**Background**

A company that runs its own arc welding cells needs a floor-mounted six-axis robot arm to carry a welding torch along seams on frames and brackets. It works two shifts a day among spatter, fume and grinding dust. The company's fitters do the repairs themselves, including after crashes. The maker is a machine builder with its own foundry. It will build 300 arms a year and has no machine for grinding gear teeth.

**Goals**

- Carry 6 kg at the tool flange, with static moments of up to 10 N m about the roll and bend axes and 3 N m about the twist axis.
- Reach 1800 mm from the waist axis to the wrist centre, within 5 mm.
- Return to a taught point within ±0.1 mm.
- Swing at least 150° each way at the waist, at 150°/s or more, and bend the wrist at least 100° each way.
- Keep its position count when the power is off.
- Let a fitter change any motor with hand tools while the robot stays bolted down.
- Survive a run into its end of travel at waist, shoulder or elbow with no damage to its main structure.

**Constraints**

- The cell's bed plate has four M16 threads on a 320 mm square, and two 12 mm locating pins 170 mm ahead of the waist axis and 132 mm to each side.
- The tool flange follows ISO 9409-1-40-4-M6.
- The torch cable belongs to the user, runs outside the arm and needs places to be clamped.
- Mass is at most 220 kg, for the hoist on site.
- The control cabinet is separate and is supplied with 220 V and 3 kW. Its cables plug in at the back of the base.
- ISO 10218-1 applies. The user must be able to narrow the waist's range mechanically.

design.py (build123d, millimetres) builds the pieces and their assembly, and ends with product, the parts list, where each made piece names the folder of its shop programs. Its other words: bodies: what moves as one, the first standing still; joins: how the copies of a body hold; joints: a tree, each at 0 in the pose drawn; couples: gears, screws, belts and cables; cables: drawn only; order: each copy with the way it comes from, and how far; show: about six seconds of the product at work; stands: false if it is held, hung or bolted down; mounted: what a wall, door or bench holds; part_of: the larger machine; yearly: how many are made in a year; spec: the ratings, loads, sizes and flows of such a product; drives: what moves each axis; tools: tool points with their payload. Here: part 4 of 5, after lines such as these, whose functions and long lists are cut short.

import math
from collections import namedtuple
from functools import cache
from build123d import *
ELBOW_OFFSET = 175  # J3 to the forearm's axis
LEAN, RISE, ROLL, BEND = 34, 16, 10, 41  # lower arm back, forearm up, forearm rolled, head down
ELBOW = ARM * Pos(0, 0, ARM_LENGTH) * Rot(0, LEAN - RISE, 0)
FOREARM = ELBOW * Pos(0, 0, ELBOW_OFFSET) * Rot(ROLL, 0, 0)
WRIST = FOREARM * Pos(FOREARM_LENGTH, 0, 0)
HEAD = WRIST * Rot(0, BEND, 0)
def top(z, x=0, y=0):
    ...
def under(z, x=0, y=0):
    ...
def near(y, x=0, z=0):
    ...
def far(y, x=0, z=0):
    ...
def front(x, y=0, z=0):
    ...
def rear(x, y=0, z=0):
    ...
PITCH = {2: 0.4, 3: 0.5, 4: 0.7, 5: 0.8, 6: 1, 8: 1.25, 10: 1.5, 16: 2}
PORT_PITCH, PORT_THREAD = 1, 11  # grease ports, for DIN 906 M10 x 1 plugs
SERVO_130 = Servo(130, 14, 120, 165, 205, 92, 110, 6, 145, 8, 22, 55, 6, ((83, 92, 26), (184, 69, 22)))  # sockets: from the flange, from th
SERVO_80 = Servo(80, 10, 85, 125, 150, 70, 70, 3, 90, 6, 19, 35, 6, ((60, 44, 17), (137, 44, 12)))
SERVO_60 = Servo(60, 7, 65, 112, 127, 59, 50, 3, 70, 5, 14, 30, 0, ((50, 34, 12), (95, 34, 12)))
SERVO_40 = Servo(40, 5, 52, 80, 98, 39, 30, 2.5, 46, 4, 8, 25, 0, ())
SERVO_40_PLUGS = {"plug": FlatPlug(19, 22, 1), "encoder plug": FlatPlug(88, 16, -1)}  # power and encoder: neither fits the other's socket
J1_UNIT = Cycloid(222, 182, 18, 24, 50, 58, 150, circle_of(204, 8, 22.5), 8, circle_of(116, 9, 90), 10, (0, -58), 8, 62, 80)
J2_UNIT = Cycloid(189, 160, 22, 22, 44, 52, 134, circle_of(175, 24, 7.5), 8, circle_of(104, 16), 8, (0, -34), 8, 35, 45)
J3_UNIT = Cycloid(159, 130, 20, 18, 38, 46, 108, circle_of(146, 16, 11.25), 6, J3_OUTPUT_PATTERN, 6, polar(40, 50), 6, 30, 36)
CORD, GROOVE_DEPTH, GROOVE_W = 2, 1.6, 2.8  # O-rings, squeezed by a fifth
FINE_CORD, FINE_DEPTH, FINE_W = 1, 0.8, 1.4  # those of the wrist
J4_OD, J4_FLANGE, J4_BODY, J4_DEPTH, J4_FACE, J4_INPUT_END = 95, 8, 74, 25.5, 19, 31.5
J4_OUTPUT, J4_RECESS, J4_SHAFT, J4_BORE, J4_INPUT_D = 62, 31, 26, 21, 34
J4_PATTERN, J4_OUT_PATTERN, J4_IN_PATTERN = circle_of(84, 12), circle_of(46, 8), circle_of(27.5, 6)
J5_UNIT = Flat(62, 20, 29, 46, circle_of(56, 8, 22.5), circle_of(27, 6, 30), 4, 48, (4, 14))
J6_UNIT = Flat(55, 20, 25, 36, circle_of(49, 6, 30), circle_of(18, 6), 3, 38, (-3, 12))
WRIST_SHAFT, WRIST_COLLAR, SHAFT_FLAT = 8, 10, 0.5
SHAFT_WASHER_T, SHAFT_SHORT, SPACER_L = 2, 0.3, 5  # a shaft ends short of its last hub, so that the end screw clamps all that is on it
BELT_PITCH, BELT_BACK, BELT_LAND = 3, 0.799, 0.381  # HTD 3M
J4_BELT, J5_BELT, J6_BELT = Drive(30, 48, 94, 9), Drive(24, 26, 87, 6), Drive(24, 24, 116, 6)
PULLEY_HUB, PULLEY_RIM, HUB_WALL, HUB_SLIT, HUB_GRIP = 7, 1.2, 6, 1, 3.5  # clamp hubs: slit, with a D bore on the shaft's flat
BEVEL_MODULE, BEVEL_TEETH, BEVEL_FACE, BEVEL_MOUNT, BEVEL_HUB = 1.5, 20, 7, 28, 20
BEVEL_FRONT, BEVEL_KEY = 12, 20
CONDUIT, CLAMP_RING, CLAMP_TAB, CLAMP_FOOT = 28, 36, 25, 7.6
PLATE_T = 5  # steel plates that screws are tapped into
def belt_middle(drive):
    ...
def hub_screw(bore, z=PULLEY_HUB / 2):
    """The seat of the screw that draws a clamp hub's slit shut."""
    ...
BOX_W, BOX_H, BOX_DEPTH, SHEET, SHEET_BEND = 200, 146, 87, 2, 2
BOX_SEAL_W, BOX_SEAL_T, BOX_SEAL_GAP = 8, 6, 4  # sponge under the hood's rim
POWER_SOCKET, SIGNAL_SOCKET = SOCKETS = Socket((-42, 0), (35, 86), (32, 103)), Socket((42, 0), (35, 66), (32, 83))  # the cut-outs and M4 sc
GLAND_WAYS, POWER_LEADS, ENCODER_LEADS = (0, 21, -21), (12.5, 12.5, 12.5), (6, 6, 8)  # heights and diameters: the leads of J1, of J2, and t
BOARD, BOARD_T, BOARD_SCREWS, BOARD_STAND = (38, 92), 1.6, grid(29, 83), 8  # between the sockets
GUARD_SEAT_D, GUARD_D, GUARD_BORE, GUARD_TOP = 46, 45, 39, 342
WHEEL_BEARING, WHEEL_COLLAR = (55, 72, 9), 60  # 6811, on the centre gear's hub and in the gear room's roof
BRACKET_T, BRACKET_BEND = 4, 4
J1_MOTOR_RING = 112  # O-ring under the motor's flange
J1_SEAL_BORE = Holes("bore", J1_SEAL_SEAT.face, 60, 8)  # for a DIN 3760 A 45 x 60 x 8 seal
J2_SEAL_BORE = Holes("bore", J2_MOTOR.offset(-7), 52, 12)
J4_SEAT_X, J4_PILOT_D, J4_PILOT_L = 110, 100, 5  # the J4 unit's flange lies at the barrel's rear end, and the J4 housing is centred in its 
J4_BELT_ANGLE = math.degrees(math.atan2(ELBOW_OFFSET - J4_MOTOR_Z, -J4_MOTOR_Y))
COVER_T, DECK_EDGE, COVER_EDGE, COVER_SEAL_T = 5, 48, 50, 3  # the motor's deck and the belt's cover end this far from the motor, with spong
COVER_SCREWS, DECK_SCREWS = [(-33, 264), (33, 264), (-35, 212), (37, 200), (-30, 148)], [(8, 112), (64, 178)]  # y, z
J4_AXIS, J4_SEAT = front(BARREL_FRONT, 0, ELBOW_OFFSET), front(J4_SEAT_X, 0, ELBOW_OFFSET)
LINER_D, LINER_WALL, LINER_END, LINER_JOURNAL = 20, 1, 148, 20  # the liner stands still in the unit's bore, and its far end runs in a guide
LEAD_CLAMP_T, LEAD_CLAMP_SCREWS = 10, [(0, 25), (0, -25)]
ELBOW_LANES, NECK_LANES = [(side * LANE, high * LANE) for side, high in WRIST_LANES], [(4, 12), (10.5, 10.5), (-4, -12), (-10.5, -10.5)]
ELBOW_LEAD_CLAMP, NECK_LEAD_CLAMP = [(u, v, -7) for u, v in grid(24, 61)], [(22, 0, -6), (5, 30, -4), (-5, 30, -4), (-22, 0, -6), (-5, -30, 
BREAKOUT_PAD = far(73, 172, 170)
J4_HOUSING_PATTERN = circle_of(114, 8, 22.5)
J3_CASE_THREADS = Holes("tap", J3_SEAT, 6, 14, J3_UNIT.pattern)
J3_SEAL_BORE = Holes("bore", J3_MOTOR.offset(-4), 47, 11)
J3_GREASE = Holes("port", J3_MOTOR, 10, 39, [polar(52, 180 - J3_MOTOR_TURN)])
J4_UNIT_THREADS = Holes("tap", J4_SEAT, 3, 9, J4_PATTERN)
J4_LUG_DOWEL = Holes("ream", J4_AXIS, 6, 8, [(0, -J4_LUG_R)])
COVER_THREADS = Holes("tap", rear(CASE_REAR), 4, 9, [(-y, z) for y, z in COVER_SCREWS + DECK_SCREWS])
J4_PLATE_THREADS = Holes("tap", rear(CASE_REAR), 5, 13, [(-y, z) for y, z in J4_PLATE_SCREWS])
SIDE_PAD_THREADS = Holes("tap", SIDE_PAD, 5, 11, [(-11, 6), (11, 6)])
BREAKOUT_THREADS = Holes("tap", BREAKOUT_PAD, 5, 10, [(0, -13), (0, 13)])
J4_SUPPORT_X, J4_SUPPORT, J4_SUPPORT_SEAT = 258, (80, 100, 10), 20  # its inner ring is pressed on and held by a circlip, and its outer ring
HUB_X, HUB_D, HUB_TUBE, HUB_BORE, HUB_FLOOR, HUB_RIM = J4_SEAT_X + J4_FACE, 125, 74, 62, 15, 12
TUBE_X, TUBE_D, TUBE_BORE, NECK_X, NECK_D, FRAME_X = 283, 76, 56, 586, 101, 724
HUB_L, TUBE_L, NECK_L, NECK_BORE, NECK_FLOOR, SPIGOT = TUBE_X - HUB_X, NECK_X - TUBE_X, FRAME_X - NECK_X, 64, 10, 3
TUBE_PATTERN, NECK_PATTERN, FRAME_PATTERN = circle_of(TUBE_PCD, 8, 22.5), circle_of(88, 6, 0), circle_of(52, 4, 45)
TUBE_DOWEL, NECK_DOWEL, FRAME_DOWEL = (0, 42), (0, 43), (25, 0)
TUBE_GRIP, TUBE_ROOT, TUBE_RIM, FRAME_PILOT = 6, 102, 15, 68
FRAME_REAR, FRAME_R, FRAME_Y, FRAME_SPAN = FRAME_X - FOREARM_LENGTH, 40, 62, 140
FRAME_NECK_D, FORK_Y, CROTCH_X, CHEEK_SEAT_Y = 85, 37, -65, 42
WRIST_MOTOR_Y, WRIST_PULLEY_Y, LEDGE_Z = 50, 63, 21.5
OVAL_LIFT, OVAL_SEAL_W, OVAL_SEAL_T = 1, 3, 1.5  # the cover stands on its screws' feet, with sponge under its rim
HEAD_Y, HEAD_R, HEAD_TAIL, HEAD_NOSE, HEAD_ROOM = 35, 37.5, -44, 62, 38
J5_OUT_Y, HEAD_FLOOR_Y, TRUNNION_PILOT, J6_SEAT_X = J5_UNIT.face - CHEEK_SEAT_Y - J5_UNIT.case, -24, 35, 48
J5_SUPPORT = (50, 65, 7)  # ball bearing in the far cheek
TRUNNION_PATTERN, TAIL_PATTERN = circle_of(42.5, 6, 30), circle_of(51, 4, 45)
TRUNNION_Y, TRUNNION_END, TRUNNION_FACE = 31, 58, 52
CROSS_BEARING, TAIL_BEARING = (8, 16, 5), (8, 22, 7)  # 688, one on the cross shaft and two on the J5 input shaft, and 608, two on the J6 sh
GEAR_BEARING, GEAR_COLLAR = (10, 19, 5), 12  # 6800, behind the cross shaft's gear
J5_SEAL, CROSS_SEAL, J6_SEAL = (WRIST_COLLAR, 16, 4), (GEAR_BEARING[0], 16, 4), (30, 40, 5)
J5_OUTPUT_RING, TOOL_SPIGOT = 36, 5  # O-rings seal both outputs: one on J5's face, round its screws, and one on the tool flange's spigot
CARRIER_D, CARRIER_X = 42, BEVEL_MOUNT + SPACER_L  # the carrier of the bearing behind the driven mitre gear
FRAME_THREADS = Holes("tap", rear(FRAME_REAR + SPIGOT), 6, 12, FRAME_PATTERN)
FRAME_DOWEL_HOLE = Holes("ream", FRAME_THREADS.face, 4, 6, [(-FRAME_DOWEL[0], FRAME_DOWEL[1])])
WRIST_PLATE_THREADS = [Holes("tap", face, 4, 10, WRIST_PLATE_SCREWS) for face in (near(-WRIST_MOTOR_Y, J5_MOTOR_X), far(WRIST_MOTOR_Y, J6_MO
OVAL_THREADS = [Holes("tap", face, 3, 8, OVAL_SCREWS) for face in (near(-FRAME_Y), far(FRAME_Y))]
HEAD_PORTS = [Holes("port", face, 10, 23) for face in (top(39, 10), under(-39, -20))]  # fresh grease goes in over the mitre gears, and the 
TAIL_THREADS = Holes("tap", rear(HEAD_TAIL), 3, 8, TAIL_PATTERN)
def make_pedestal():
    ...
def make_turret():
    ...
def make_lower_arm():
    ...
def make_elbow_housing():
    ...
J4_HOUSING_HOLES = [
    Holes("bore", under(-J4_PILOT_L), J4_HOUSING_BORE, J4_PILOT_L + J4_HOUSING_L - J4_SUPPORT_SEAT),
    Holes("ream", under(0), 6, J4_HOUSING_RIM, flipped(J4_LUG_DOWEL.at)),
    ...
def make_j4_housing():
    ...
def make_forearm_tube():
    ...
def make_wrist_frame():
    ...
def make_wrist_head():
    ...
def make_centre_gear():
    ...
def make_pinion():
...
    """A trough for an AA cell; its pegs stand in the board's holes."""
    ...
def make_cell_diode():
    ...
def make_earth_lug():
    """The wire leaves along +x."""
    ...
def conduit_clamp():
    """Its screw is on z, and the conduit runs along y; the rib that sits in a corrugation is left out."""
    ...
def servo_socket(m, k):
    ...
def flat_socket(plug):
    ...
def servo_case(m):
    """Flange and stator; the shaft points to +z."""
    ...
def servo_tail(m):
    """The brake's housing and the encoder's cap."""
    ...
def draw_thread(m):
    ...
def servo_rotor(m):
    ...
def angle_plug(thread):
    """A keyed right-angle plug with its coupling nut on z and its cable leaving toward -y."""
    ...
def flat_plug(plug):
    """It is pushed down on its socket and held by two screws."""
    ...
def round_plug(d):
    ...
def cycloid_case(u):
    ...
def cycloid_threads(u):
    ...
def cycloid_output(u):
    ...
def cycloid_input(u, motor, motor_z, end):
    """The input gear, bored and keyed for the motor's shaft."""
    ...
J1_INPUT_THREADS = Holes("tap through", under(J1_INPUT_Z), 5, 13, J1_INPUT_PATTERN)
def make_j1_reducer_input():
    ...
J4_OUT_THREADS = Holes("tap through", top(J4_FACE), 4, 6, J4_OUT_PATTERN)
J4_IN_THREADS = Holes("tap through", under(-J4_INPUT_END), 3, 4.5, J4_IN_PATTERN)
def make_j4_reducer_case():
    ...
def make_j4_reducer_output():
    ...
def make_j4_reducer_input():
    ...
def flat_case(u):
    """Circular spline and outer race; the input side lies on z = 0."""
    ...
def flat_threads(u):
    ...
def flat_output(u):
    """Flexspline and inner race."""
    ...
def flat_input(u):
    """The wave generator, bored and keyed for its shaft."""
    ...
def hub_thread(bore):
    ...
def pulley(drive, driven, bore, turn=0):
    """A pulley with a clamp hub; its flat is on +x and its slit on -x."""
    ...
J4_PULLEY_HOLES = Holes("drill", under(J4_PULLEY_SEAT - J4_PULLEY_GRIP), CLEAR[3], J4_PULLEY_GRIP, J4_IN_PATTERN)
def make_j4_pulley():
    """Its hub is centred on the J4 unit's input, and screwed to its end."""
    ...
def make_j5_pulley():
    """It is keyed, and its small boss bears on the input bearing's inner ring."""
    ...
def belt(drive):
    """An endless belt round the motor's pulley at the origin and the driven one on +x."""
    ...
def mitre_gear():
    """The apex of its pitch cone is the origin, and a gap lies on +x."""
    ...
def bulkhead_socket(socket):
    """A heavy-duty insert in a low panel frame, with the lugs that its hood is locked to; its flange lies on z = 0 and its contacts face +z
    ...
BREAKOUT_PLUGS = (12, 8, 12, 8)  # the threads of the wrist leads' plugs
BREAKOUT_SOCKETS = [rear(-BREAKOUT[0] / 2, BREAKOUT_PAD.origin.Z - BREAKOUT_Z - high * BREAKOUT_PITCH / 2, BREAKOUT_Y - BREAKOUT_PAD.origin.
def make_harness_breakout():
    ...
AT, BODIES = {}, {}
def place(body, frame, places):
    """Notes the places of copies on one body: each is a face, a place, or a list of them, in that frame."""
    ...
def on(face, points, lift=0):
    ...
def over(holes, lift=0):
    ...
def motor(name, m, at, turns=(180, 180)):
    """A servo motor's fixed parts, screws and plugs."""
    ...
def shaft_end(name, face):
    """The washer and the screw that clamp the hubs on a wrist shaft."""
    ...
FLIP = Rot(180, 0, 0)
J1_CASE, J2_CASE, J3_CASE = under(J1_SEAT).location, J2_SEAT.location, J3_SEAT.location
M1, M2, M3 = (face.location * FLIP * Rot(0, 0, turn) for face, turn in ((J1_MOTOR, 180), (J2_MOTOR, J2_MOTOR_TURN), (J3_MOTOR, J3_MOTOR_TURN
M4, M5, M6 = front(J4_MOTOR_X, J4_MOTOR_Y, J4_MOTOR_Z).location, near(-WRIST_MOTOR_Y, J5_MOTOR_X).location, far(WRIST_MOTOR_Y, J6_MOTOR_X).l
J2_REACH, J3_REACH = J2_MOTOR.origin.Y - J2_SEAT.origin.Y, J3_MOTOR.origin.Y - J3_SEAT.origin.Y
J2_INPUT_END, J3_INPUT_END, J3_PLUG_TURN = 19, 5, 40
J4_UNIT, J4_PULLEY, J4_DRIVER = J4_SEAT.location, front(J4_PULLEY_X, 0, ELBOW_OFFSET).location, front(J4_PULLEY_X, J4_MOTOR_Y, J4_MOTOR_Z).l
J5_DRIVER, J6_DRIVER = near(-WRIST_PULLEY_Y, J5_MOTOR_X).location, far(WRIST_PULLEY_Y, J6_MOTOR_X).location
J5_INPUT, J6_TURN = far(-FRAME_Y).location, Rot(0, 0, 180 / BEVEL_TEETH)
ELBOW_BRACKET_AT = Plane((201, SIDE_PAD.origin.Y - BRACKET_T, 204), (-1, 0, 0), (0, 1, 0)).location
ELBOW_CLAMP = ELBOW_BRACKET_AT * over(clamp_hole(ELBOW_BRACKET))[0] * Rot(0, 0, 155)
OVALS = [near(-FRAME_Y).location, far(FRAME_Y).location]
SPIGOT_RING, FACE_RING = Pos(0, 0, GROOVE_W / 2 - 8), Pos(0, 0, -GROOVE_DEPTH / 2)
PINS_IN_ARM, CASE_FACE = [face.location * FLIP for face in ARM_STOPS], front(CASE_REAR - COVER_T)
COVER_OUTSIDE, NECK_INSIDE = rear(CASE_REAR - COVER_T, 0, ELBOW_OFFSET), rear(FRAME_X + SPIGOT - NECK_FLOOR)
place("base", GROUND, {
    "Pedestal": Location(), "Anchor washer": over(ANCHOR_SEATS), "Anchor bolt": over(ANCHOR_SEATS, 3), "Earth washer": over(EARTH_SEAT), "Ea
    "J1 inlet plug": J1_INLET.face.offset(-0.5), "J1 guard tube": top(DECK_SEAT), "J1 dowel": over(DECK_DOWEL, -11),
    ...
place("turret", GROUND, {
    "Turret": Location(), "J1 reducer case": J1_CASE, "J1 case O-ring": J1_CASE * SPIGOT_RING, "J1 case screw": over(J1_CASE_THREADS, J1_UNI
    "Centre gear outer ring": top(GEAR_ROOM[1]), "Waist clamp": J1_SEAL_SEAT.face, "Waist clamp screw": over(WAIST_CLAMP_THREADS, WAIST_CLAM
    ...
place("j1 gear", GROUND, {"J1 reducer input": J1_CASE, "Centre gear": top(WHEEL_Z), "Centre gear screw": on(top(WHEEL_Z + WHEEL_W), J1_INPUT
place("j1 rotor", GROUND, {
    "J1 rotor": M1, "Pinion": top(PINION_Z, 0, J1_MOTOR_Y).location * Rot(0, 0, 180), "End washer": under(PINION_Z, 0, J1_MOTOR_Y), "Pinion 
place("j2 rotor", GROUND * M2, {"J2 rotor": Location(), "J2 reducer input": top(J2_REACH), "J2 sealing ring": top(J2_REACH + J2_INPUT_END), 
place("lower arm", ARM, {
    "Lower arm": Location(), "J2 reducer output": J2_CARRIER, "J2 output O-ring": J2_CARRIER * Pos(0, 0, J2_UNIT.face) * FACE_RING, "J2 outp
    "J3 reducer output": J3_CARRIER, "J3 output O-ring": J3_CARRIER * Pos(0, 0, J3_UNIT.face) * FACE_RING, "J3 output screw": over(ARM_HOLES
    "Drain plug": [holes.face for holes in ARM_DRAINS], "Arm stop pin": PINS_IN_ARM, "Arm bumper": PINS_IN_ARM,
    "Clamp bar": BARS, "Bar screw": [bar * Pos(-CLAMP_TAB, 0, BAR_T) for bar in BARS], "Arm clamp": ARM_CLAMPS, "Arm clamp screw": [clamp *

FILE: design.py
place("elbow", ELBOW, {
    "Elbow housing": Location(), "J3 reducer case": J3_CASE, "J3 case O-ring": J3_CASE * SPIGOT_RING, "J3 case screw": over(J3_CASE_THREADS, J3_UNIT.flange), "J3 seal": J3_SEAL_BORE.face.offset(-4).location * FLIP,
    "J3 grease plug": over(J3_GREASE), **motor("J3", SERVO_80, M3, (J3_PLUG_TURN, 90)),
    "J4 reducer case": J4_UNIT, "J4 case screw": over(J4_UNIT_THREADS, J4_FLANGE), "J4 housing": J4_AXIS, "J4 housing screw": on(J4_AXIS, J4_HOUSING_PATTERN, J4_HOUSING_HOLES[-1].depth), "J4 dowel": over(J4_LUG_DOWEL, -8),
    "J4 support outer ring": front(J4_SUPPORT_X, 0, ELBOW_OFFSET),
    "J4 motor deck": CASE_FACE, "Deck screw": over(COVER_THREADS, COVER_T)[len(COVER_SCREWS):], "Elbow seal": CASE_FACE, "Elbow cover": CASE_FACE, "Elbow cover screw": over(COVER_THREADS, COVER_T)[:len(COVER_SCREWS)],
    "J4 liner": on(CASE_FACE, LINER_SEAT.at), "Liner grommet": front(LINER_END, 0, ELBOW_OFFSET), "Elbow lead clamp": COVER_OUTSIDE, "Elbow lead screw": on(COVER_OUTSIDE, LEAD_CLAMP_SCREWS, LEAD_CLAMP_T),
    "J4 motor plate": M4, "J4 plate screw": over(J4_PLATE_THREADS, COVER_T + PLATE_T), **motor("J4", SERVO_60, M4, (180, 145)), "J4 belt": J4_DRIVER * Pos(0, 0, belt_middle(J4_BELT)) * Rot(0, 0, J4_BELT_ANGLE),
    "Elbow bracket": ELBOW_BRACKET_AT, "Elbow bracket screw": over(SIDE_PAD_THREADS, BRACKET_T), "Elbow clamp": ELBOW_CLAMP, "Elbow clamp screw": ELBOW_CLAMP * Pos(0, 0, CLAMP_FOOT),
    "Elbow clamp nut": ELBOW_CLAMP * under(-BRACKET_T).location, "Harness breakout": BREAKOUT_PAD, "Breakout screw": over(BREAKOUT_THREADS, 8),
    "Breakout plug": [BREAKOUT_PAD.location * face.location for face in BREAKOUT_SOCKETS[::2]], "Breakout encoder plug": [BREAKOUT_PAD.location * face.location for face in BREAKOUT_SOCKETS[1::2]]})
place("j3 rotor", ELBOW * M3, {"J3 rotor": Location(), "J3 reducer input": top(J3_REACH), "J3 sealing ring": top(J3_REACH + J3_INPUT_END), "J3 draw screw": top(J3_REACH + J3_INPUT_END + 1)})
place("j4 rotor", ELBOW, {"J4 rotor": M4, "J4 motor pulley": J4_DRIVER, "J4 motor clamp screw": J4_DRIVER * hub_screw(SERVO_60.shaft).location})
place("j4 input", ELBOW, {"J4 reducer input": J4_UNIT, "J4 pulley": J4_PULLEY, "J4 shaft screw": [J4_PULLEY * at for at in over(J4_PULLEY_HOLES)]})
place("forearm", FOREARM, {
    "J4 reducer output": front(J4_SEAT_X), "J4 hub": front(HUB_X), "Liner bush": front(HUB_X + HUB_RECESS), "J4 hub screw": on(front(HUB_X + HUB_FLOOR), J4_OUT_PATTERN),
    "J4 support inner ring": front(J4_SUPPORT_X), "Hub circlip": rear(J4_SUPPORT_X), "Neck lead clamp": NECK_INSIDE, "Neck lead screw": on(NECK_INSIDE, LEAD_CLAMP_SCREWS, LEAD_CLAMP_T),
    "Forearm tube": front(TUBE_X), "Tube screw": on(front(TUBE_X + TUBE_GRIP), TUBE_PATTERN), "Tube dowel": on(front(TUBE_X), [TUBE_DOWEL], -6),
    "Neck": front(NECK_X), "Neck screw": on(rear(NECK_X - TUBE_RIM), NECK_PATTERN), "Neck dowel": on(front(NECK_X), [NECK_DOWEL], -4)})
place("forearm", WRIST, {
    "Wrist frame": Location(), "Frame screw": over(FRAME_THREADS, NECK_FLOOR), "Frame dowel": over(FRAME_DOWEL_HOLE, -6),
    "J5 reducer case": J5_INPUT, "J5 case screw": on(near(-FRAME_Y), J5_UNIT.pattern, INPUT_CAP_T), "J5 support outer ring": far(CHEEK_SEAT_Y),
    "J5 input cap": J5_INPUT, "J5 cap O-ring": J5_INPUT * Pos(0, 0, INPUT_CAP_GROOVE.z), "J5 cap outer ring": J5_INPUT * Pos(0, 0, J5_BEARING_Z), "J5 seal": J5_INPUT * Pos(0, 0, INPUT_CAP_IN[-1][1] - J5_SEAL[2]),
    "Wrist motor plate": [M5, M6], "J5 plate screw": over(WRIST_PLATE_THREADS[0], PLATE_T), "J6 plate screw": over(WRIST_PLATE_THREADS[1], PLATE_T), **motor("J5", SERVO_40, M5), **motor("J6", SERVO_40, M6),
    "J5 belt": J5_DRIVER * Pos(0, 0, belt_middle(J5_BELT)), "J6 belt": J6_DRIVER * Pos(0, 0, belt_middle(J6_BELT)),
    "Wrist seal": OVALS, "Wrist cover": [face * Pos(0, 0, OVAL_LIFT) for face in OVALS], "Near cover screw": over(OVAL_THREADS[0], OVAL_LIFT + OVAL_SEAT), "Far cover screw": over(OVAL_THREADS[1], OVAL_LIFT + OVAL_SEAT)})
place("j5 rotor", WRIST, {"J5 rotor": M5, "J5 motor pulley": J5_DRIVER, "J5 motor clamp screw": J5_DRIVER * hub_screw(WRIST_SHAFT).location})
place("j5 input", WRIST * J5_INPUT, {
    "J5 reducer input": Location(), "J5 input shaft": Location(), "J5 key": [keyway(z) for z in J5_SHAFT.keys], "J5 seal sleeve": top(J5_UNIT.wave[0] - SPACER_L),
    "J5 cap inner ring": top(J5_BEARING_Z), "J5 pilot inner ring": top(J5_UNIT.face), "J5 pulley": under(FRAME_Y - WRIST_PULLEY_Y), **shaft_end("J5 shaft", under(J5_PULLEY_END))})
place("j6 rotor", WRIST, {"J6 rotor": M6, "J6 motor pulley": J6_DRIVER, "J6 motor clamp screw": J6_DRIVER * hub_screw(WRIST_SHAFT).location})
place("head", HEAD, {
    "Wrist head": Location(), "J5 reducer output": J5_INPUT, "J5 output O-ring": near(J5_OUT_Y).location * FACE_RING, "J5 output screw": on(far(HEAD_FLOOR_Y), J5_UNIT.out_pattern), "J5 pilot outer ring": far(J5_OUT_Y),
    "Trunnion": far(0), "Trunnion screw": on(far(TRUNNION_FACE), TRUNNION_PATTERN), "J5 support inner ring": far(CHEEK_SEAT_Y), "Cross gear outer ring": far(TRUNNION_Y), "Cross outer ring": far(CROSS_BEARING_Y),
    "Trunnion O-ring": far(TRUNNION_GROOVE.z), "Cross seal": near(CROSS_SEAL_Y), "Head grease plug": [holes.face.offset(-1.5) for holes in HEAD_PORTS],
    "J6 bearing carrier": front(0), "Carrier outer ring": front(CARRIER_X), "Carrier O-ring": front(CARRIER_GROOVES[0].z), "J6 case O-ring": front(CARRIER_GROOVES[1].z),
    "J6 reducer case": front(J6_SEAT_X), "Nose ring": front(0), "J6 seal": rear(J6_SEAL_X), "Nose screw": on(front(NOSE_SEAT), J6_UNIT.pattern),
    "Tail cap": rear(HEAD_TAIL), "Tail O-ring": rear(HEAD_TAIL - TAIL_GROOVE.z), "Tail screw": over(TAIL_THREADS, TAIL_CAP_HOLES[1].depth), "Tail outer ring": front(TAIL_BEARING_X)})
place("j6 cross", HEAD * far(0).location, {
    "Cross shaft": Location(), "Driving mitre gear": Location(), "Cross key": keyway(BEVEL_KEY), **shaft_end("Cross shaft", under(BEVEL_FRONT)), "Cross gear inner ring": top(TRUNNION_Y), "Cross inner ring": top(CROSS_BEARING_Y),
    "Pulley spacer": top(TRUNNION_END), "J6 pulley": top(WRIST_PULLEY_Y), "J6 clamp screw": hub_screw(WRIST_SHAFT, WRIST_PULLEY_Y + PULLEY_HUB / 2)})
place("j6 input", HEAD * front(0).location * J6_TURN, {
    "J6 reducer input": top(J6_SEAT_X), "J6 shaft": Location(), "J6 key": [keyway(z) for z in J6_SHAFT.keys], "Driven mitre gear": Location(), "J6 spacer": [top(BEVEL_MOUNT), top(CARRIER_SHOULDER)],
    "Carrier inner ring": top(CARRIER_X), **shaft_end("J6 shaft", top(J6_HUB_END)), "Tail inner ring": top(TAIL_BEARING_X)})
place("flange", HEAD, {"J6 reducer output": front(J6_SEAT_X), "Tool flange": front(0), "Flange O-ring": front(TOOL_GROOVE.z), "Flange screw": on(front(TOOL_SEAT), J6_UNIT.out_pattern)})

SCREWS = {  # ISO 4762: thread and length; class 12.9, set with thread locker; those of the plastic covers have a nylon patch in its place
    "Anchor bolt": (16, 45), "Earth screw": (6, 12), "Earth lug screw": (5, 16), "Gland screw": (4, 16), "J1 output screw": (10, 35), "J1 stop screw": (10, 30), "Box screw": (4, 8), "Plate screw": (6, 12), "Socket screw": (4, 10), "Board screw": (3, 6),
    "J1 case screw": (8, 35), "J1 motor screw": (8, 25), "Centre gear screw": (5, 30), "Waist clamp screw": (5, 20), "Pinion screw": (6, 20), "J2 case screw": (8, 35), "J2 motor screw": (8, 25), "J2 draw screw": (6, 40),
    "Turret bracket screw": (6, 12), "Turret clamp screw": (6, 20), "J2 output screw": (8, 50), "J3 output screw": (6, 35), "Bar screw": (6, 12), "Arm clamp screw": (6, 20),
    "J3 case screw": (6, 30), "J3 motor screw": (6, 20), "J3 draw screw": (5, 45), "J4 case screw": (3, 16), "J4 housing screw": (5, 60), "Elbow cover screw": (4, 12), "Deck screw": (4, 12), "J4 plate screw": (5, 20),
    "J4 motor screw": (5, 12), "J4 shaft screw": (3, 20), "Elbow bracket screw": (5, 12), "Elbow clamp screw": (6, 20), "Breakout screw": (5, 16), "J4 hub screw": (4, 20), "Tube screw": (5, 16),
    "Neck screw": (5, 25), "Frame screw": (6, 20), "J5 case screw": (3, 30), "J5 plate screw": (4, 12), "J6 plate screw": (4, 12), "J5 motor screw": (4, 10), "J6 motor screw": (4, 10),
    "Near cover screw": (3, 8), "Far cover screw": (3, 8), "J5 output screw": (4, 16), "Trunnion screw": (3, 25), "Nose screw": (3, 35), "Tail screw": (3, 12), "Flange screw": (3, 12),
    "J4 motor clamp screw": (3, 10), "J5 motor clamp screw": (3, 10), "J6 motor clamp screw": (3, 10), "J6 clamp screw": (3, 10),
    "J5 shaft screw": (3, 10), "Cross shaft screw": (3, 10), "J6 shaft screw": (3, 10), "J5 plug screw": (2, 10), "J6 plug screw": (2, 10), "Elbow lead screw": (4, 16), "Neck lead screw": (4, 16)}
DOWELS = {"J1 dowel": (8, 20), "J2 dowel": (8, 20), "J3 dowel": (6, 20), "J4 dowel": (6, 16), "Tube dowel": (4, 10), "Neck dowel": (4, 10), "Frame dowel": (4, 10)}
O_RINGS = {f"{j} {where} O-ring": (bore, CORD) for j, u in (("J1", J1_UNIT), ("J2", J2_UNIT), ("J3", J3_UNIT)) for where, bore in (("case", u.spigot - 2 * CORD), ("output", u.ring))}
O_RINGS.update({"J1 motor O-ring": (J1_MOTOR_RING, CORD), "J5 output O-ring": (J5_OUTPUT_RING, CORD)})
O_RINGS.update({f"{name} O-ring": (groove.d - 2 * FINE_CORD, FINE_CORD) for name, groove in (
    ("J5 cap", INPUT_CAP_GROOVE), ("Trunnion", TRUNNION_GROOVE), ("Carrier", CARRIER_GROOVES[0]), ("J6 case", CARRIER_GROOVES[1]), ("Tail", TAIL_GROOVE), ("Flange", TOOL_GROOVE))})
SEALS = {"J1 seal": (GUARD_D, J1_SEAL_BORE.d, 8), "J2 seal": (J2_UNIT.hollow, J2_SEAL_BORE.d, 7), "J3 seal": (J3_UNIT.hollow, J3_SEAL_BORE.d, 7),
         "J5 seal": J5_SEAL, "Cross seal": CROSS_SEAL, "J6 seal": J6_SEAL}
BEARINGS = {
    "J4 support": (J4_SUPPORT, "thin section ball bearing 6816 2RS, 80 x 100 x 10", 150), "Cross gear": (GEAR_BEARING, "BEARING 6800", 5),
    "J5 support": (J5_SUPPORT, "thin section ball bearing 6810 2RS C3, 50 x 65 x 7", 52), "Cross": (CROSS_BEARING, "BEARING 688", 4), "Tail": (TAIL_BEARING, "BEARING 608", 12),
    "J5 cap": (CROSS_BEARING, "BEARING 688", 4), "J5 pilot": (CROSS_BEARING, "BEARING 688", 4), "Carrier": (TAIL_BEARING, "BEARING 608", 12),
    "Centre gear": (WHEEL_BEARING, "thin section ball bearing 6811 open C3, 55 x 72 x 9", 83)}
BOX_PILLAR, BOARD_PILLAR = (10, BOX_DEPTH - SHEET - 2 * PLATE_T, 6, 12), (5.5, BOARD_STAND, 3, 4)  # across flats, length, thread, stud


def all_of(name, piece):
    return [at * piece for at in AT[name]]


if __name__ == "__main__":
    assembly = Compound(children=[
        *all_of("Pedestal", make_pedestal()),  # Pedestal
        *all_of("Turret", make_turret()),  # Turret
        *all_of("Lower arm", make_lower_arm()),  # Lower arm
        *all_of("Elbow housing", make_elbow_housing()),  # Elbow housing
        *all_of("J4 housing", make_j4_housing()),  # J4 housing
        *all_of("J4 hub", make_j4_hub()),  # J4 hub
        *all_of("Forearm tube", make_forearm_tube()),  # Forearm tube
        *all_of("Neck", make_neck()),  # Neck
        *all_of("Wrist frame", make_wrist_frame()),  # Wrist frame
        *all_of("Wrist head", make_wrist_head()),  # Wrist head
        *all_of("Wrist cover", make_wrist_cover()),  # Wrist cover
        *all_of("Nose ring", make_nose_ring()),  # Nose ring
        *all_of("Tail cap", make_tail_cap()),  # Tail cap
        *all_of("Tool flange", make_tool_flange()),  # Tool flange
        *all_of("Trunnion", make_trunnion()),  # Trunnion
        *all_of("Cross shaft", make_cross_shaft()),  # Cross shaft
        *all_of("J6 shaft", make_j6_shaft()),  # J6 shaft
        *all_of("Pulley spacer", make_pulley_spacer()),  # Pulley spacer
        *all_of("J5 seal sleeve", make_pulley_spacer()),  # J5 seal sleeve
        *all_of("J6 spacer", make_pulley_spacer()),  # J6 spacer
        *all_of("J5 input shaft", make_j5_input_shaft()),  # J5 input shaft

        *all_of("J5 input cap", make_j5_input_cap()),  # J5 input cap
        *all_of("J6 bearing carrier", make_j6_bearing_carrier()),  # J6 bearing carrier
        *all_of("J5 shaft washer", make_shaft_washer()),  # J5 shaft washer
        *all_of("Cross shaft washer", make_shaft_washer()),  # Cross shaft washer
        *all_of("J6 shaft washer", make_shaft_washer()),  # J6 shaft washer
        *all_of("J4 liner", make_j4_liner()),  # J4 liner
        *all_of("J1 guard tube", make_j1_guard_tube()),  # J1 guard tube
        *all_of("J1 stop", make_j1_stop()),  # J1 stop
        *all_of("Arm stop pin", make_stop_pin()),  # Arm stop pin
        *all_of("Gland plate", make_gland_plate()),  # Gland plate
        *all_of("J4 motor deck", make_j4_motor_deck()),  # J4 motor deck
        *all_of("Centre gear", make_centre_gear()),  # Centre gear
        *all_of("Pinion", make_pinion()),  # Pinion
        *all_of("End washer", make_end_washer()),  # End washer
        *all_of("Connector box", make_connector_box()),  # Connector box
        *all_of("Connector plate", make_connector_plate()),  # Connector plate
        *all_of("Battery board", make_battery_board()),  # Battery board
        *all_of("Cell holder", make_cell_holder()),  # Cell holder
        *all_of("Cell diode", make_cell_diode()),  # Cell diode
        *all_of("Elbow cover", make_elbow_cover()),  # Elbow cover
        *all_of("J4 motor plate", make_j4_motor_plate()),  # J4 motor plate
        *all_of("Wrist motor plate", make_wrist_motor_plate()),  # Wrist motor plate
        *all_of("Clamp bar", make_clamp_bar()),  # Clamp bar
        *all_of("Turret bracket", make_turret_bracket()),  # Turret bracket
        *all_of("Elbow bracket", make_elbow_bracket()),  # Elbow bracket
        *all_of("J1 motor", servo_case(SERVO_130)),  # J1 motor
        *all_of("J1 brake and encoder", servo_tail(SERVO_130)),  # J1 brake and encoder
        *all_of("J1 rotor", servo_rotor(SERVO_130)),  # J1 rotor
        *all_of("J1 power plug", angle_plug(SERVO_130.sockets[0][2])),  # J1 power plug
        *all_of("J1 encoder plug", angle_plug(SERVO_130.sockets[1][2])),  # J1 encoder plug
        *all_of("J2 motor", servo_case(SERVO_130)),  # J2 motor
        *all_of("J2 brake and encoder", servo_tail(SERVO_130)),  # J2 brake and encoder
        *all_of("J2 rotor", servo_rotor(SERVO_130)),  # J2 rotor
        *all_of("J2 power plug", angle_plug(SERVO_130.sockets[0][2])),  # J2 power plug
        *all_of("J2 encoder plug", angle_plug(SERVO_130.sockets[1][2])),  # J2 encoder plug
        *all_of("J3 motor", servo_case(SERVO_80)),  # J3 motor
        *all_of("J3 brake and encoder", servo_tail(SERVO_80)),  # J3 brake and encoder
        *all_of("J3 rotor", servo_rotor(SERVO_80)),  # J3 rotor
        *all_of("J3 power plug", angle_plug(SERVO_80.sockets[0][2])),  # J3 power plug
        *all_of("J3 encoder plug", angle_plug(SERVO_80.sockets[1][2])),  # J3 encoder plug
        *all_of("J4 motor", servo_case(SERVO_60)),  # J4 motor
        *all_of("J4 brake and encoder", servo_tail(SERVO_60)),  # J4 brake and encoder
        *all_of("J4 rotor", servo_rotor(SERVO_60)),  # J4 rotor
        *all_of("J4 power plug", angle_plug(SERVO_60.sockets[0][2])),  # J4 power plug
        *all_of("J4 encoder plug", angle_plug(SERVO_60.sockets[1][2])),  # J4 encoder plug
        *all_of("J5 motor", servo_case(SERVO_40)),  # J5 motor
        *all_of("J5 brake and encoder", servo_tail(SERVO_40)),  # J5 brake and encoder
        *all_of("J5 rotor", servo_rotor(SERVO_40)),  # J5 rotor
        *all_of("J5 plug", flat_plug(SERVO_40_PLUGS["plug"])),  # J5 plug
        *all_of("J5 encoder plug", flat_plug(SERVO_40_PLUGS["encoder plug"])),  # J5 encoder plug
        *all_of("J6 motor", servo_case(SERVO_40)),  # J6 motor
        *all_of("J6 brake and encoder", servo_tail(SERVO_40)),  # J6 brake and encoder
        *all_of("J6 rotor", servo_rotor(SERVO_40)),  # J6 rotor
        *all_of("J6 plug", flat_plug(SERVO_40_PLUGS["plug"])),  # J6 plug
        *all_of("J6 encoder plug", flat_plug(SERVO_40_PLUGS["encoder plug"])),  # J6 encoder plug
        *all_of("J1 reducer case", cycloid_case(J1_UNIT)),  # J1 reducer case
        *all_of("J1 reducer output", cycloid_output(J1_UNIT)),  # J1 reducer output
        *all_of("J1 reducer input", make_j1_reducer_input()),  # J1 reducer input
        *all_of("J1 case O-ring", o_ring(*O_RINGS["J1 case O-ring"])),  # J1 case O-ring
        *all_of("J1 output O-ring", o_ring(*O_RINGS["J1 output O-ring"])),  # J1 output O-ring
        *all_of("J1 grease plug", grease_plug()),  # J1 grease plug
        *all_of("J2 reducer case", cycloid_case(J2_UNIT)),  # J2 reducer case
        *all_of("J2 reducer output", cycloid_output(J2_UNIT)),  # J2 reducer output
        *all_of("J2 reducer input", cycloid_input(J2_UNIT, SERVO_130, -J2_REACH, J2_INPUT_END)),  # J2 reducer input
        *all_of("J2 case O-ring", o_ring(*O_RINGS["J2 case O-ring"])),  # J2 case O-ring
        *all_of("J2 output O-ring", o_ring(*O_RINGS["J2 output O-ring"])),  # J2 output O-ring
        *all_of("J2 grease plug", grease_plug()),  # J2 grease plug
        *all_of("J3 reducer case", cycloid_case(J3_UNIT)),  # J3 reducer case
        *all_of("J3 reducer output", cycloid_output(J3_UNIT)),  # J3 reducer output
        *all_of("J3 reducer input", cycloid_input(J3_UNIT, SERVO_80, -J3_REACH, J3_INPUT_END)),  # J3 reducer input
        *all_of("J3 case O-ring", o_ring(*O_RINGS["J3 case O-ring"])),  # J3 case O-ring
        *all_of("J3 output O-ring", o_ring(*O_RINGS["J3 output O-ring"])),  # J3 output O-ring
        *all_of("J3 grease plug", grease_plug()),  # J3 grease plug
        *all_of("J4 reducer case", make_j4_reducer_case()),  # J4 reducer case
        *all_of("J4 reducer output", make_j4_reducer_output()),  # J4 reducer output
        *all_of("J4 reducer input", make_j4_reducer_input()),  # J4 reducer input
        *all_of("J5 reducer case", flat_case(J5_UNIT)),  # J5 reducer case
        *all_of("J5 reducer output", flat_output(J5_UNIT)),  # J5 reducer output
        *all_of("J5 reducer input", flat_input(J5_UNIT)),  # J5 reducer input
        *all_of("J6 reducer case", flat_case(J6_UNIT)),  # J6 reducer case
        *all_of("J6 reducer output", flat_output(J6_UNIT)),  # J6 reducer output
        *all_of("J6 reducer input", flat_input(J6_UNIT)),  # J6 reducer input
        *all_of("J1 seal", lip_seal(*SEALS["J1 seal"])),  # J1 seal
        *all_of("J2 seal", lip_seal(*SEALS["J2 seal"])),  # J2 seal
        *all_of("J3 seal", lip_seal(*SEALS["J3 seal"])),  # J3 seal
        *all_of("J5 seal", lip_seal(*SEALS["J5 seal"])),  # J5 seal
        *all_of("Cross seal", lip_seal(*SEALS["Cross seal"])),  # Cross seal
        *all_of("J6 seal", lip_seal(*SEALS["J6 seal"])),  # J6 seal
        *all_of("J5 cap O-ring", o_ring(*O_RINGS["J5 cap O-ring"])),  # J5 cap O-ring
        *all_of("Trunnion O-ring", o_ring(*O_RINGS["Trunnion O-ring"])),  # Trunnion O-ring
        *all_of("Carrier O-ring", o_ring(*O_RINGS["Carrier O-ring"])),  # Carrier O-ring
        *all_of("J6 case O-ring", o_ring(*O_RINGS["J6 case O-ring"])),  # J6 case O-ring
        *all_of("Tail O-ring", o_ring(*O_RINGS["Tail O-ring"])),  # Tail O-ring
        *all_of("J5 output O-ring", o_ring(*O_RINGS["J5 output O-ring"])),  # J5 output O-ring
        *all_of("Flange O-ring", o_ring(*O_RINGS["Flange O-ring"])),  # Flange O-ring
        *all_of("J4 support outer ring", bearing_ring(BEARINGS["J4 support"][0], True)),  # J4 support outer ring
        *all_of("J4 support inner ring", bearing_ring(BEARINGS["J4 support"][0], False)),  # J4 support inner ring
        *all_of("Hub circlip", make_hub_circlip()),  # Hub circlip
        *all_of("Cross gear outer ring", bearing_ring(BEARINGS["Cross gear"][0], True)),  # Cross gear outer ring
        *all_of("Cross gear inner ring", bearing_ring(BEARINGS["Cross gear"][0], False)),  # Cross gear inner ring
        *all_of("J5 support outer ring", bearing_ring(BEARINGS["J5 support"][0], True)),  # J5 support outer ring
        *all_of("J5 support inner ring", bearing_ring(BEARINGS["J5 support"][0], False)),  # J5 support inner ring
        *all_of("Cross outer ring", bearing_ring(BEARINGS["Cross"][0], True)),  # Cross outer ring
        *all_of("Cross inner ring", bearing_ring(BEARINGS["Cross"][0], False)),  # Cross inner ring
        *all_of("Tail outer ring", bearing_ring(BEARINGS["Tail"][0], True)),  # Tail outer ring
        *all_of("Tail inner ring", bearing_ring(BEARINGS["Tail"][0], False)),  # Tail inner ring
        *all_of("Carrier outer ring", bearing_ring(BEARINGS["Carrier"][0], True)),  # Carrier outer ring
        *all_of("Carrier inner ring", bearing_ring(BEARINGS["Carrier"][0], False)),  # Carrier inner ring
        *all_of("J5 cap outer ring", bearing_ring(BEARINGS["J5 cap"][0], True)),  # J5 cap outer ring
        *all_of("J5 cap inner ring", bearing_ring(BEARINGS["J5 cap"][0], False)),  # J5 cap inner ring
        *all_of("J5 pilot outer ring", bearing_ring(BEARINGS["J5 pilot"][0], True)),  # J5 pilot outer ring
        *all_of("J5 pilot inner ring", bearing_ring(BEARINGS["J5 pilot"][0], False)),  # J5 pilot inner ring
        *all_of("Centre gear outer ring", bearing_ring(BEARINGS["Centre gear"][0], True)),  # Centre gear outer ring
        *all_of("Centre gear inner ring", bearing_ring(BEARINGS["Centre gear"][0], False)),  # Centre gear inner ring
        *all_of("J4 belt", belt(J4_BELT)),  # J4 belt
        *all_of("J4 motor pulley", pulley(J4_BELT, False, SERVO_60.shaft, J4_BELT_ANGLE)),  # J4 motor pulley
        *all_of("J4 pulley", make_j4_pulley()),  # J4 pulley
        *all_of("J5 belt", belt(J5_BELT)),  # J5 belt
        *all_of("J5 motor pulley", pulley(J5_BELT, False, WRIST_SHAFT)),  # J5 motor pulley
        *all_of("J5 pulley", make_j5_pulley()),  # J5 pulley
        *all_of("J6 belt", belt(J6_BELT)),  # J6 belt
        *all_of("J6 motor pulley", pulley(J6_BELT, False, WRIST_SHAFT)),  # J6 motor pulley
        *all_of("J6 pulley", pulley(J6_BELT, True, WRIST_SHAFT, -BEND)),  # J6 pulley
        *all_of("Driving mitre gear", mitre_gear()),  # Driving mitre gear
        *all_of("Driven mitre gear", mitre_gear()),  # Driven mitre gear
        *all_of("J5 key", parallel_key()),  # J5 key
        *all_of("Cross key", parallel_key()),  # Cross key
        *all_of("J6 key", parallel_key()),  # J6 key
        *all_of("Drain plug", grease_plug()),  # Drain plug
        *all_of("J1 inlet plug", grease_plug()),  # J1 inlet plug
        *all_of("Head grease plug", grease_plug()),  # Head grease plug
        *all_of("J1 motor O-ring", o_ring(*O_RINGS["J1 motor O-ring"])),  # J1 motor O-ring
        *all_of("J2 sealing ring", washer(6.2, 9.9, 1)),  # J2 sealing ring
        *all_of("J3 sealing ring", washer(5.2, 8.9, 1)),  # J3 sealing ring
        *all_of("Liner bush", make_guide_bush()),  # Liner bush
        *all_of("Liner grommet", make_liner_grommet()),  # Liner grommet
        *all_of("Box seal", make_box_seal()),  # Box seal
        *all_of("Elbow seal", make_elbow_seal()),  # Elbow seal
        *all_of("Wrist seal", make_wrist_seal()),  # Wrist seal
        *all_of("Cable gland", cable_gland(POWER_LEADS)),  # Cable gland
        *all_of("Encoder gland", cable_gland(ENCODER_LEADS)),  # Encoder gland
        *all_of("Waist clamp", make_waist_clamp()),  # Waist clamp
        *all_of("Elbow lead clamp", lead_clamp(ELBOW_LEAD_CLAMP, [(-y, z) for y, z in ELBOW_LANES])),  # Elbow lead clamp
        *all_of("Neck lead clamp", lead_clamp(NECK_LEAD_CLAMP, [(-y, z) for y, z in NECK_LANES])),  # Neck lead clamp
        *all_of("Earth lug", make_earth_lug()),  # Earth lug
        *all_of("Earth lug washer", washer(5.3, 10, 1)),  # Earth lug washer
        *all_of("Box washer", washer(4.3, 8, 1)),  # Box washer
        *all_of("Breakout plug", round_plug(BREAKOUT_PLUGS[0])),  # Breakout plug
        *all_of("Breakout encoder plug", round_plug(BREAKOUT_PLUGS[1])),  # Breakout encoder plug
        *all_of("J1 bumper", make_j1_bumper()),  # J1 bumper
        *all_of("Arm bumper", bumper()),  # Arm bumper
        *all_of("Turret clamp", conduit_clamp()),  # Turret clamp
        *all_of("Arm clamp", conduit_clamp()),  # Arm clamp
        *all_of("Elbow clamp", conduit_clamp()),  # Elbow clamp
        *all_of("Power socket", bulkhead_socket(POWER_SOCKET)),  # Power socket
        *all_of("Signal socket", bulkhead_socket(SIGNAL_SOCKET)),  # Signal socket
        *all_of("Harness breakout", make_harness_breakout()),  # Harness breakout
        *all_of("Box pillar", pillar(*BOX_PILLAR)),  # Box pillar
        *all_of("Board pillar", pillar(*BOARD_PILLAR)),  # Board pillar
        *all_of("Turret clamp nut", lock_nut()),  # Turret clamp nut
        *all_of("Elbow clamp nut", lock_nut()),  # Elbow clamp nut
        *all_of("Anchor washer", washer(17, 30, 3)),  # Anchor washer
        *all_of("Earth washer", washer(6.4, 12, 1.6)),  # Earth washer
        *all_of("J1 dowel", dowel(*DOWELS["J1 dowel"])),  # J1 dowel
        *all_of("J2 dowel", dowel(*DOWELS["J2 dowel"])),  # J2 dowel
        *all_of("J3 dowel", dowel(*DOWELS["J3 dowel"])),  # J3 dowel
        *all_of("J4 dowel", dowel(*DOWELS["J4 dowel"])),  # J4 dowel
        *all_of("Tube dowel", dowel(*DOWELS["Tube dowel"])),  # Tube dowel
        *all_of("Neck dowel", dowel(*DOWELS["Neck dowel"])),  # Neck dowel
        *all_of("Frame dowel", dowel(*DOWELS["Frame dowel"])),  # Frame dowel
        *all_of("Anchor bolt", cap_screw(*SCREWS["Anchor bolt"])),  # Anchor bolt
        *all_of("Earth screw", cap_screw(*SCREWS["Earth screw"])),  # Earth screw
        *all_of("Earth lug screw", cap_screw(*SCREWS["Earth lug screw"])),  # Earth lug screw
        *all_of("Gland screw", cap_screw(*SCREWS["Gland screw"])),  # Gland screw
        *all_of("J1 output screw", cap_screw(*SCREWS["J1 output screw"])),  # J1 output screw
        *all_of("J1 stop screw", cap_screw(*SCREWS["J1 stop screw"])),  # J1 stop screw
        *all_of("Box screw", cap_screw(*SCREWS["Box screw"])),  # Box screw
        *all_of("Plate screw", cap_screw(*SCREWS["Plate screw"])),  # Plate screw
        *all_of("Socket screw", cap_screw(*SCREWS["Socket screw"])),  # Socket screw
        *all_of("Board screw", cap_screw(*SCREWS["Board screw"])),  # Board screw
        *all_of("J1 case screw", cap_screw(*SCREWS["J1 case screw"])),  # J1 case screw
        *all_of("J1 motor screw", cap_screw(*SCREWS["J1 motor screw"])),  # J1 motor screw
        *all_of("Centre gear screw", cap_screw(*SCREWS["Centre gear screw"])),  # Centre gear screw
        *all_of("Pinion screw", cap_screw(*SCREWS["Pinion screw"])),  # Pinion screw
        *all_of("J2 case screw", cap_screw(*SCREWS["J2 case screw"])),  # J2 case screw
        *all_of("J2 motor screw", cap_screw(*SCREWS["J2 motor screw"])),  # J2 motor screw
        *all_of("J2 draw screw", cap_screw(*SCREWS["J2 draw screw"])),  # J2 draw screw
        *all_of("Turret bracket screw", cap_screw(*SCREWS["Turret bracket screw"])),  # Turret bracket screw
        *all_of("Turret clamp screw", cap_screw(*SCREWS["Turret clamp screw"])),  # Turret clamp screw
        *all_of("J2 output screw", cap_screw(*SCREWS["J2 output screw"])),  # J2 output screw
        *all_of("J3 output screw", cap_screw(*SCREWS["J3 output screw"])),  # J3 output screw
        *all_of("Bar screw", cap_screw(*SCREWS["Bar screw"])),  # Bar screw
        *all_of("Arm clamp screw", cap_screw(*SCREWS["Arm clamp screw"])),  # Arm clamp screw
        *all_of("J3 case screw", cap_screw(*SCREWS["J3 case screw"])),  # J3 case screw
        *all_of("J3 motor screw", cap_screw(*SCREWS["J3 motor screw"])),  # J3 motor screw
        *all_of("J3 draw screw", cap_screw(*SCREWS["J3 draw screw"])),  # J3 draw screw
        *all_of("J4 case screw", cap_screw(*SCREWS["J4 case screw"])),  # J4 case screw
        *all_of("J4 housing screw", cap_screw(*SCREWS["J4 housing screw"])),  # J4 housing screw
        *all_of("Elbow cover screw", cap_screw(*SCREWS["Elbow cover screw"])),  # Elbow cover screw
        *all_of("Deck screw", cap_screw(*SCREWS["Deck screw"])),  # Deck screw
        *all_of("J4 plate screw", cap_screw(*SCREWS["J4 plate screw"])),  # J4 plate screw
        *all_of("J4 motor screw", cap_screw(*SCREWS["J4 motor screw"])),  # J4 motor screw
        *all_of("J4 shaft screw", cap_screw(*SCREWS["J4 shaft screw"])),  # J4 shaft screw
        *all_of("Elbow bracket screw", cap_screw(*SCREWS["Elbow bracket screw"])),  # Elbow bracket screw
        *all_of("Elbow clamp screw", cap_screw(*SCREWS["Elbow clamp screw"])),  # Elbow clamp screw
        *all_of("Breakout screw", cap_screw(*SCREWS["Breakout screw"])),  # Breakout screw
        *all_of("J4 hub screw", cap_screw(*SCREWS["J4 hub screw"])),  # J4 hub screw
        *all_of("Tube screw", cap_screw(*SCREWS["Tube screw"])),  # Tube screw
        *all_of("Neck screw", cap_screw(*SCREWS["Neck screw"])),  # Neck screw
        *all_of("Frame screw", cap_screw(*SCREWS["Frame screw"])),  # Frame screw
        *all_of("J5 case screw", cap_screw(*SCREWS["J5 case screw"])),  # J5 case screw
        *all_of("J5 plate screw", cap_screw(*SCREWS["J5 plate screw"])),  # J5 plate screw
        *all_of("J6 plate screw", cap_screw(*SCREWS["J6 plate screw"])),  # J6 plate screw
        *all_of("J5 motor screw", cap_screw(*SCREWS["J5 motor screw"])),  # J5 motor screw
        *all_of("J6 motor screw", cap_screw(*SCREWS["J6 motor screw"])),  # J6 motor screw
        *all_of("Near cover screw", cap_screw(*SCREWS["Near cover screw"])),  # Near cover screw
        *all_of("Far cover screw", cap_screw(*SCREWS["Far cover screw"])),  # Far cover screw
        *all_of("J5 output screw", cap_screw(*SCREWS["J5 output screw"])),  # J5 output screw
        *all_of("Trunnion screw", cap_screw(*SCREWS["Trunnion screw"])),  # Trunnion screw
        *all_of("Nose screw", cap_screw(*SCREWS["Nose screw"])),  # Nose screw
        *all_of("Tail screw", cap_screw(*SCREWS["Tail screw"])),  # Tail screw
        *all_of("Flange screw", cap_screw(*SCREWS["Flange screw"])),  # Flange screw
        *all_of("Waist clamp screw", cap_screw(*SCREWS["Waist clamp screw"])),  # Waist clamp screw
        *all_of("J4 motor clamp screw", cap_screw(*SCREWS["J4 motor clamp screw"])),  # J4 motor clamp screw
        *all_of("J5 motor clamp screw", cap_screw(*SCREWS["J5 motor clamp screw"])),  # J5 motor clamp screw
        *all_of("J6 motor clamp screw", cap_screw(*SCREWS["J6 motor clamp screw"])),  # J6 motor clamp screw
        *all_of("J6 clamp screw", cap_screw(*SCREWS["J6 clamp screw"])),  # J6 clamp screw
        *all_of("J5 shaft screw", cap_screw(*SCREWS["J5 shaft screw"])),  # J5 shaft screw
        *all_of("Cross shaft screw", cap_screw(*SCREWS["Cross shaft screw"])),  # Cross shaft screw
        *all_of("J6 shaft screw", cap_screw(*SCREWS["J6 shaft screw"])),  # J6 shaft screw
        *all_of("J5 plug screw", cap_screw(*SCREWS["J5 plug screw"])),  # J5 plug screw
        *all_of("J6 plug screw", cap_screw(*SCREWS["J6 plug screw"])),  # J6 plug screw
        *all_of("Elbow lead screw", cap_screw(*SCREWS["Elbow lead screw"])),  # Elbow lead screw
        *all_of("Neck lead screw", cap_screw(*SCREWS["Neck lead screw"])),  # Neck lead screw
    ])


# ================================================================ the product
WHITE, BLACK = "#e3e0dd paint", "#1d1c1d paint"


def made(name, material, finish, folder=None):
    return {name: {"folder": folder or name.lower().replace(" ", "_"), "material": material, "finish": finish}}


def bought(name, material, finish, grams, threads=(), **more):
    return {"bought": name, "material": material, "finish": finish, "grams": grams, **({"threads": list(threads)} if threads else {}), **more}


def thread(face, d, length, male=False, pitch=None, at=(0, 0)):
    """A thread that runs from a face: outward if male, inward if female."""
    ends = [tuple(face.from_local_coords((*at, z))) for z in (0, length if male else -length)]
    return {"male": male, "d": d, "pitch": pitch or PITCH[d], "from": ends[0], "to": ends[1]}


def tapped(holes):
    return [thread(holes.face, holes.d, holes.depth, at=p) for p in holes.at]


POWER_PLUG_AMPS = {26: 35, 17: 20, 12: 12}  # by thread


def servo_pieces(j, m, rating, brake, grams, tail="#202022 paint"):
    speed = "3000 rpm" if m.side > 100 else "3000 rpm and 5000 at most"
    name = f"AC servo motor {m.side} mm flange, 220 V {rating}, {speed}, with shaft seal, 24 V spring brake of {brake} N m and 17-bit absolute encoder, for {j}"
    if m.sockets:
        sockets = [(back, thread(servo_socket(m, k)[0], d, 0.4 * d, True, 1)) for k, (back, _, d) in enumerate(m.sockets)]
        plugs = {f"{j} {kind} plug": bought(f"keyed right-angle {kind} plug, M{d} coupling nut, {pins}", "aluminium", "#2b2a27 paint", round(d**3 / 110), [thread(under(0), d, 0.45 * d, pitch=1)])
                 for (_, _, d), kind, pins in zip(m.sockets, ("power", "encoder"), (f"U V W, earth and brake, 250 V {POWER_PLUG_AMPS[m.sockets[0][2]]} A", "7 pins, shielded"))}
    else:
        sockets = [(plug.back, t) for plug in SERVO_40_PLUGS.values() for t in tapped(flat_socket(plug))]
        plugs = {f"{j} plug": bought("keyed flat screw-down power plug for a 40 mm servo motor, U V W, earth and brake, 250 V 3 A", "PBT", "black plastic", 6),
                 f"{j} encoder plug": bought("keyed flat screw-down encoder plug for a 40 mm servo motor, 7 pins, shielded", "PBT", "grey plastic", 5)}
    return {
        f"{j} motor": bought(name, "aluminium", "#19191a paint", round(0.58 * grams), [t for back, t in sockets if back < m.stator]),
        f"{j} brake and encoder": bought(name, "aluminium", tail, round(0.22 * grams), [t for back, t in sockets if back > m.stator]),
        f"{j} rotor": bought(name, "steel", "bright steel", round(0.2 * grams), tapped(draw_thread(m)) if m.key else ()),
        **plugs}


def reducer_pieces(j, name, grams, output, inputs=()):
    return {f"{j} reducer case": bought(name, "alloy steel", WHITE if j in ("J2", "J3") else "grey steel", grams[0]),
            f"{j} reducer output": bought(name, "alloy steel", "grey steel", grams[1], tapped(output)), f"{j} reducer input": bought(name, "alloy steel", "bright steel", grams[2], inputs)}


def belt_pieces(j, drive, motor_bore, driven=None):
    """The motor's pulley has a clamp hub; so has the driven one, unless its bore is named."""
    def wheel(k, bore, threads=()):
        return bought(f"timing pulley HTD 3M, {drive[k]} teeth, {drive.width} mm belt, {('one flange', 'two flanges')[k]}, {bore}", "aluminium 7075", "aluminium", round(drive[k] ** 2 / 50), threads)

    def clamping(k):
        return wheel(k, f"clamp hub with D bore {motor_bore}", tapped(hub_thread(motor_bore)))

    return {f"{j} belt": bought(f"timing belt HTD 3M, {drive.width} wide, endless, {drive.belt_teeth * BELT_PITCH} long", "rubber", "black rubber", 5, flexible=True),
            f"{j} motor pulley": clamping(0), f"{j} pulley": wheel(1, driven) if driven else clamping(1)}


def pillar_piece(flats, length, d, stud):
    return bought(f"hexagon standoff M{d} x {length}, male and female", "steel", "zinc steel", round(flats**2 * length / 150), [thread(under(0), d, stud, True), thread(top(length), d, min(2.5 * d, length - 2))])


PAINTED_SCREWS = ("J2 output screw", "J3 output screw", "Tube screw", "Neck screw")
PIECES = {
    **made("Pedestal", "cast iron", BLACK), **made("Turret", "ductile iron", WHITE), **made("Lower arm", "ductile iron", WHITE), **made("Elbow housing", "aluminium A356", WHITE),
    **made("J4 housing", "aluminium A356", WHITE), **made("J4 hub", "ductile iron", WHITE), **made("Forearm tube", "aluminium A356", WHITE), **made("Neck", "aluminium 6061-T6", BLACK),
    **made("Wrist frame", "aluminium A356", WHITE), **made("Wrist head", "aluminium A356", WHITE), **made("Wrist cover", "PC-ABS V0", "#141314 plastic"), **made("Nose ring", "aluminium 6061-T6", WHITE),
    **made("Tail cap", "aluminium 6061-T6", WHITE), **made("Tool flange", "alloy steel 42CrMo4", "blackened steel"), **made("Trunnion", "steel C45", "blackened steel"),
    **made("Cross shaft", "alloy steel 42CrMo4", "bright steel"), **made("J6 shaft", "alloy steel 42CrMo4", "bright steel"), **made("J5 input shaft", "alloy steel 42CrMo4", "bright steel"),
    **{name: piece for spacer in ("Pulley spacer", "J5 seal sleeve", "J6 spacer") for name, piece in made(spacer, "alloy steel 42CrMo4", "bright steel", "pulley_spacer").items()},
    **{name: piece for shaft in ("J5", "Cross", "J6") for name, piece in made(f"{shaft} shaft washer", "free-cutting steel 11SMnPb30", "bright steel", "shaft_washer").items()},
    **made("J5 input cap", "aluminium 6061-T6", "aluminium"), **made("J6 bearing carrier", "aluminium 6061-T6", "aluminium"),
    **made("J4 liner", "stainless steel 304", "stainless steel"), **made("J1 guard tube", "steel C45", "blackened steel"),
    **made("J1 stop", "structural steel S355", "blackened steel"), **made("Arm stop pin", "structural steel S355", "blackened steel", "stop_pin"),
    **made("Centre gear", "case-hardening steel 16MnCr5", "ground steel"), **made("Pinion", "case-hardening steel 16MnCr5", "ground steel"), **made("End washer", "free-cutting steel 11SMnPb30", "bright steel"),
    **made("Connector box", "steel DC01", BLACK), **made("Connector plate", "mild steel S235", "zinc steel"), **made("Gland plate", "mild steel S235", "zinc steel"), **made("Battery board", "FR4", "green plastic"),
    **made("Elbow cover", "aluminium 5052-H32", WHITE), **made("J4 motor deck", "aluminium 5052-H32", WHITE),
    **made("J4 motor plate", "mild steel S235", "zinc steel"), **made("Wrist motor plate", "mild steel S235", "zinc steel"), **made("Clamp bar", "mild steel S235", "zinc steel"),
    **made("Turret bracket", "structural steel S355", "zinc steel"), **made("Elbow bracket", "structural steel S355", "#3a3335 paint"),
    **servo_pieces("J1", SERVO_130, "2 kW 6.4 N m", 15, 9500), **servo_pieces("J2", SERVO_130, "2 kW 6.4 N m", 15, 9500), **servo_pieces("J3", SERVO_80, "750 W 2.39 N m", 4, 3600),
    **servo_pieces("J4", SERVO_60, "200 W 0.64 N m", 1.3, 1500, "aluminium"), **servo_pieces("J5", SERVO_40, "100 W 0.32 N m", 0.35, 650), **servo_pieces("J6", SERVO_40, "100 W 0.32 N m", 0.35, 650),
    **reducer_pieces("J1", "cycloidal reducer, hollow, class 50C, 32.54 to 1, 490 N m, with main bearings", (6200, 7300, 1100), cycloid_threads(J1_UNIT), tapped(J1_INPUT_THREADS)),
    **reducer_pieces("J2", "cycloidal reducer, class 80N, 121 to 1, 784 N m, with main bearings and input gear", (3700, 5600, 400), cycloid_threads(J2_UNIT)),
    **reducer_pieces("J3", "cycloidal reducer, class 42N, 105 to 1, 412 N m, with main bearings and input gear", (2600, 3700, 250), cycloid_threads(J3_UNIT)),
    **reducer_pieces("J4", "strain wave reducer, hollow unit 20, 50 to 1, 25 N m, bore 21, sealed and greased for life", (938, 276, 120), J4_OUT_THREADS, tapped(J4_IN_THREADS)),
    **reducer_pieces("J5", "strain wave reducer, flat unit 17, 80 to 1, 15 N m, keyed input, with sealed crossed roller bearing", (200, 200, 60), flat_threads(J5_UNIT)),
    **reducer_pieces("J6", "strain wave reducer, flat unit 14, 50 to 1, 3.7 N m, keyed input, with sealed crossed roller bearing", (190, 120, 40), flat_threads(J6_UNIT)),
    **belt_pieces("J4", J4_BELT, SERVO_60.shaft, f"bore {J4_BORE} with a {J4_INPUT_D} pilot and six screw holes"), **belt_pieces("J5", J5_BELT, WRIST_SHAFT, f"bore {WRIST_SHAFT} with keyway"), **belt_pieces("J6", J6_BELT, WRIST_SHAFT),
    **{f"{k} mitre gear": bought(f"{k.lower()} mitre gear, module 1.5, 20 teeth, bore 8 with keyway, hardened", "steel", "blackened steel", 42) for k in ("Driving", "Driven")},
    **{f"{shaft} key": bought("parallel key DIN6885 A 2 x 2 x 8", "steel C45", "bright steel", 0.24) for shaft in ("J5", "Cross", "J6")},
    **{f"{name} {ring} ring": {"bought": kind} if kind.startswith("BEARING") else bought(kind, "bearing steel", "ground steel", round(grams * share)) for name, (_, kind, grams) in BEARINGS.items() for ring, share in (("outer", 0.7), ("inner", 0.3))},
    **{name: bought("rotary shaft seal {} x {} x {}, type A, nbr".format(*size), "rubber NBR", "black rubber", round((size[1] ** 2 - size[0] ** 2) * size[2] / 700, 1)) for name, size in SEALS.items()},
    **{name: {"bought": f"ORING {bore:g}x{cord}", "material": "rubber NBR"} for name, (bore, cord) in O_RINGS.items()},
    **{name: bought("taper screw plug DIN906 M10x1, steel, hexagon socket 5", "steel", "zinc steel", 4, [thread(under(0), 10, 8, True, PORT_PITCH)]) for name in ("J1 inlet plug", "J1 grease plug", "J2 grease plug", "J3 grease plug", "Drain plug", "Head grease plug")},
    **{f"{j} sealing ring": bought(f"flat sealing ring DIN 7603 {size}, copper", "copper", "copper", 0.4) for j, size in (("J2", "6 x 10 x 1"), ("J3", "5 x 9 x 1"))},
    "J1 bumper": bought("self-adhesive polyurethane pad 24 x 16 x 4, 90 Shore A", "TPU", "black plastic", 2), "Arm bumper": bought("polyurethane sleeve 19 x 30 x 36, 90 Shore A", "TPU", "#d9d5d0 plastic", 18),
    **{name: bought(f"self-adhesive sponge strip {width} x {thick}, closed-cell EPDM", "foam", "black rubber", grams)
       for name, width, thick, grams in (("Box seal", BOX_SEAL_W, BOX_SEAL_T, 5), ("Elbow seal", COVER_T, COVER_SEAL_T, 0.5), ("Wrist seal", OVAL_SEAL_W, OVAL_SEAL_T, 0.4))},
    "Hub circlip": bought("shaft circlip DIN 471 80 x 2.5, groove 76.5 x 2.65", "spring steel", "blackened steel", 28.2, flexible=True),
    "Liner bush": bought("plain bush 20 x 23 x 10, plastic", "filled pa6 with solid lubricant", "dark grey plastic", 1.4),
    "Liner grommet": bought("push-in polyurethane edge grommet with a rounded lip, for an 18 mm bore, 95 Shore A", "TPU", "black plastic", 0.7),
    **{f"{where} lead clamp": bought(f"split multi-cable clamp for the {where.lower()}, four grommets with strain relief, supplied with the harness", "PA6", "black plastic", 15) for where in ("Elbow", "Neck")},
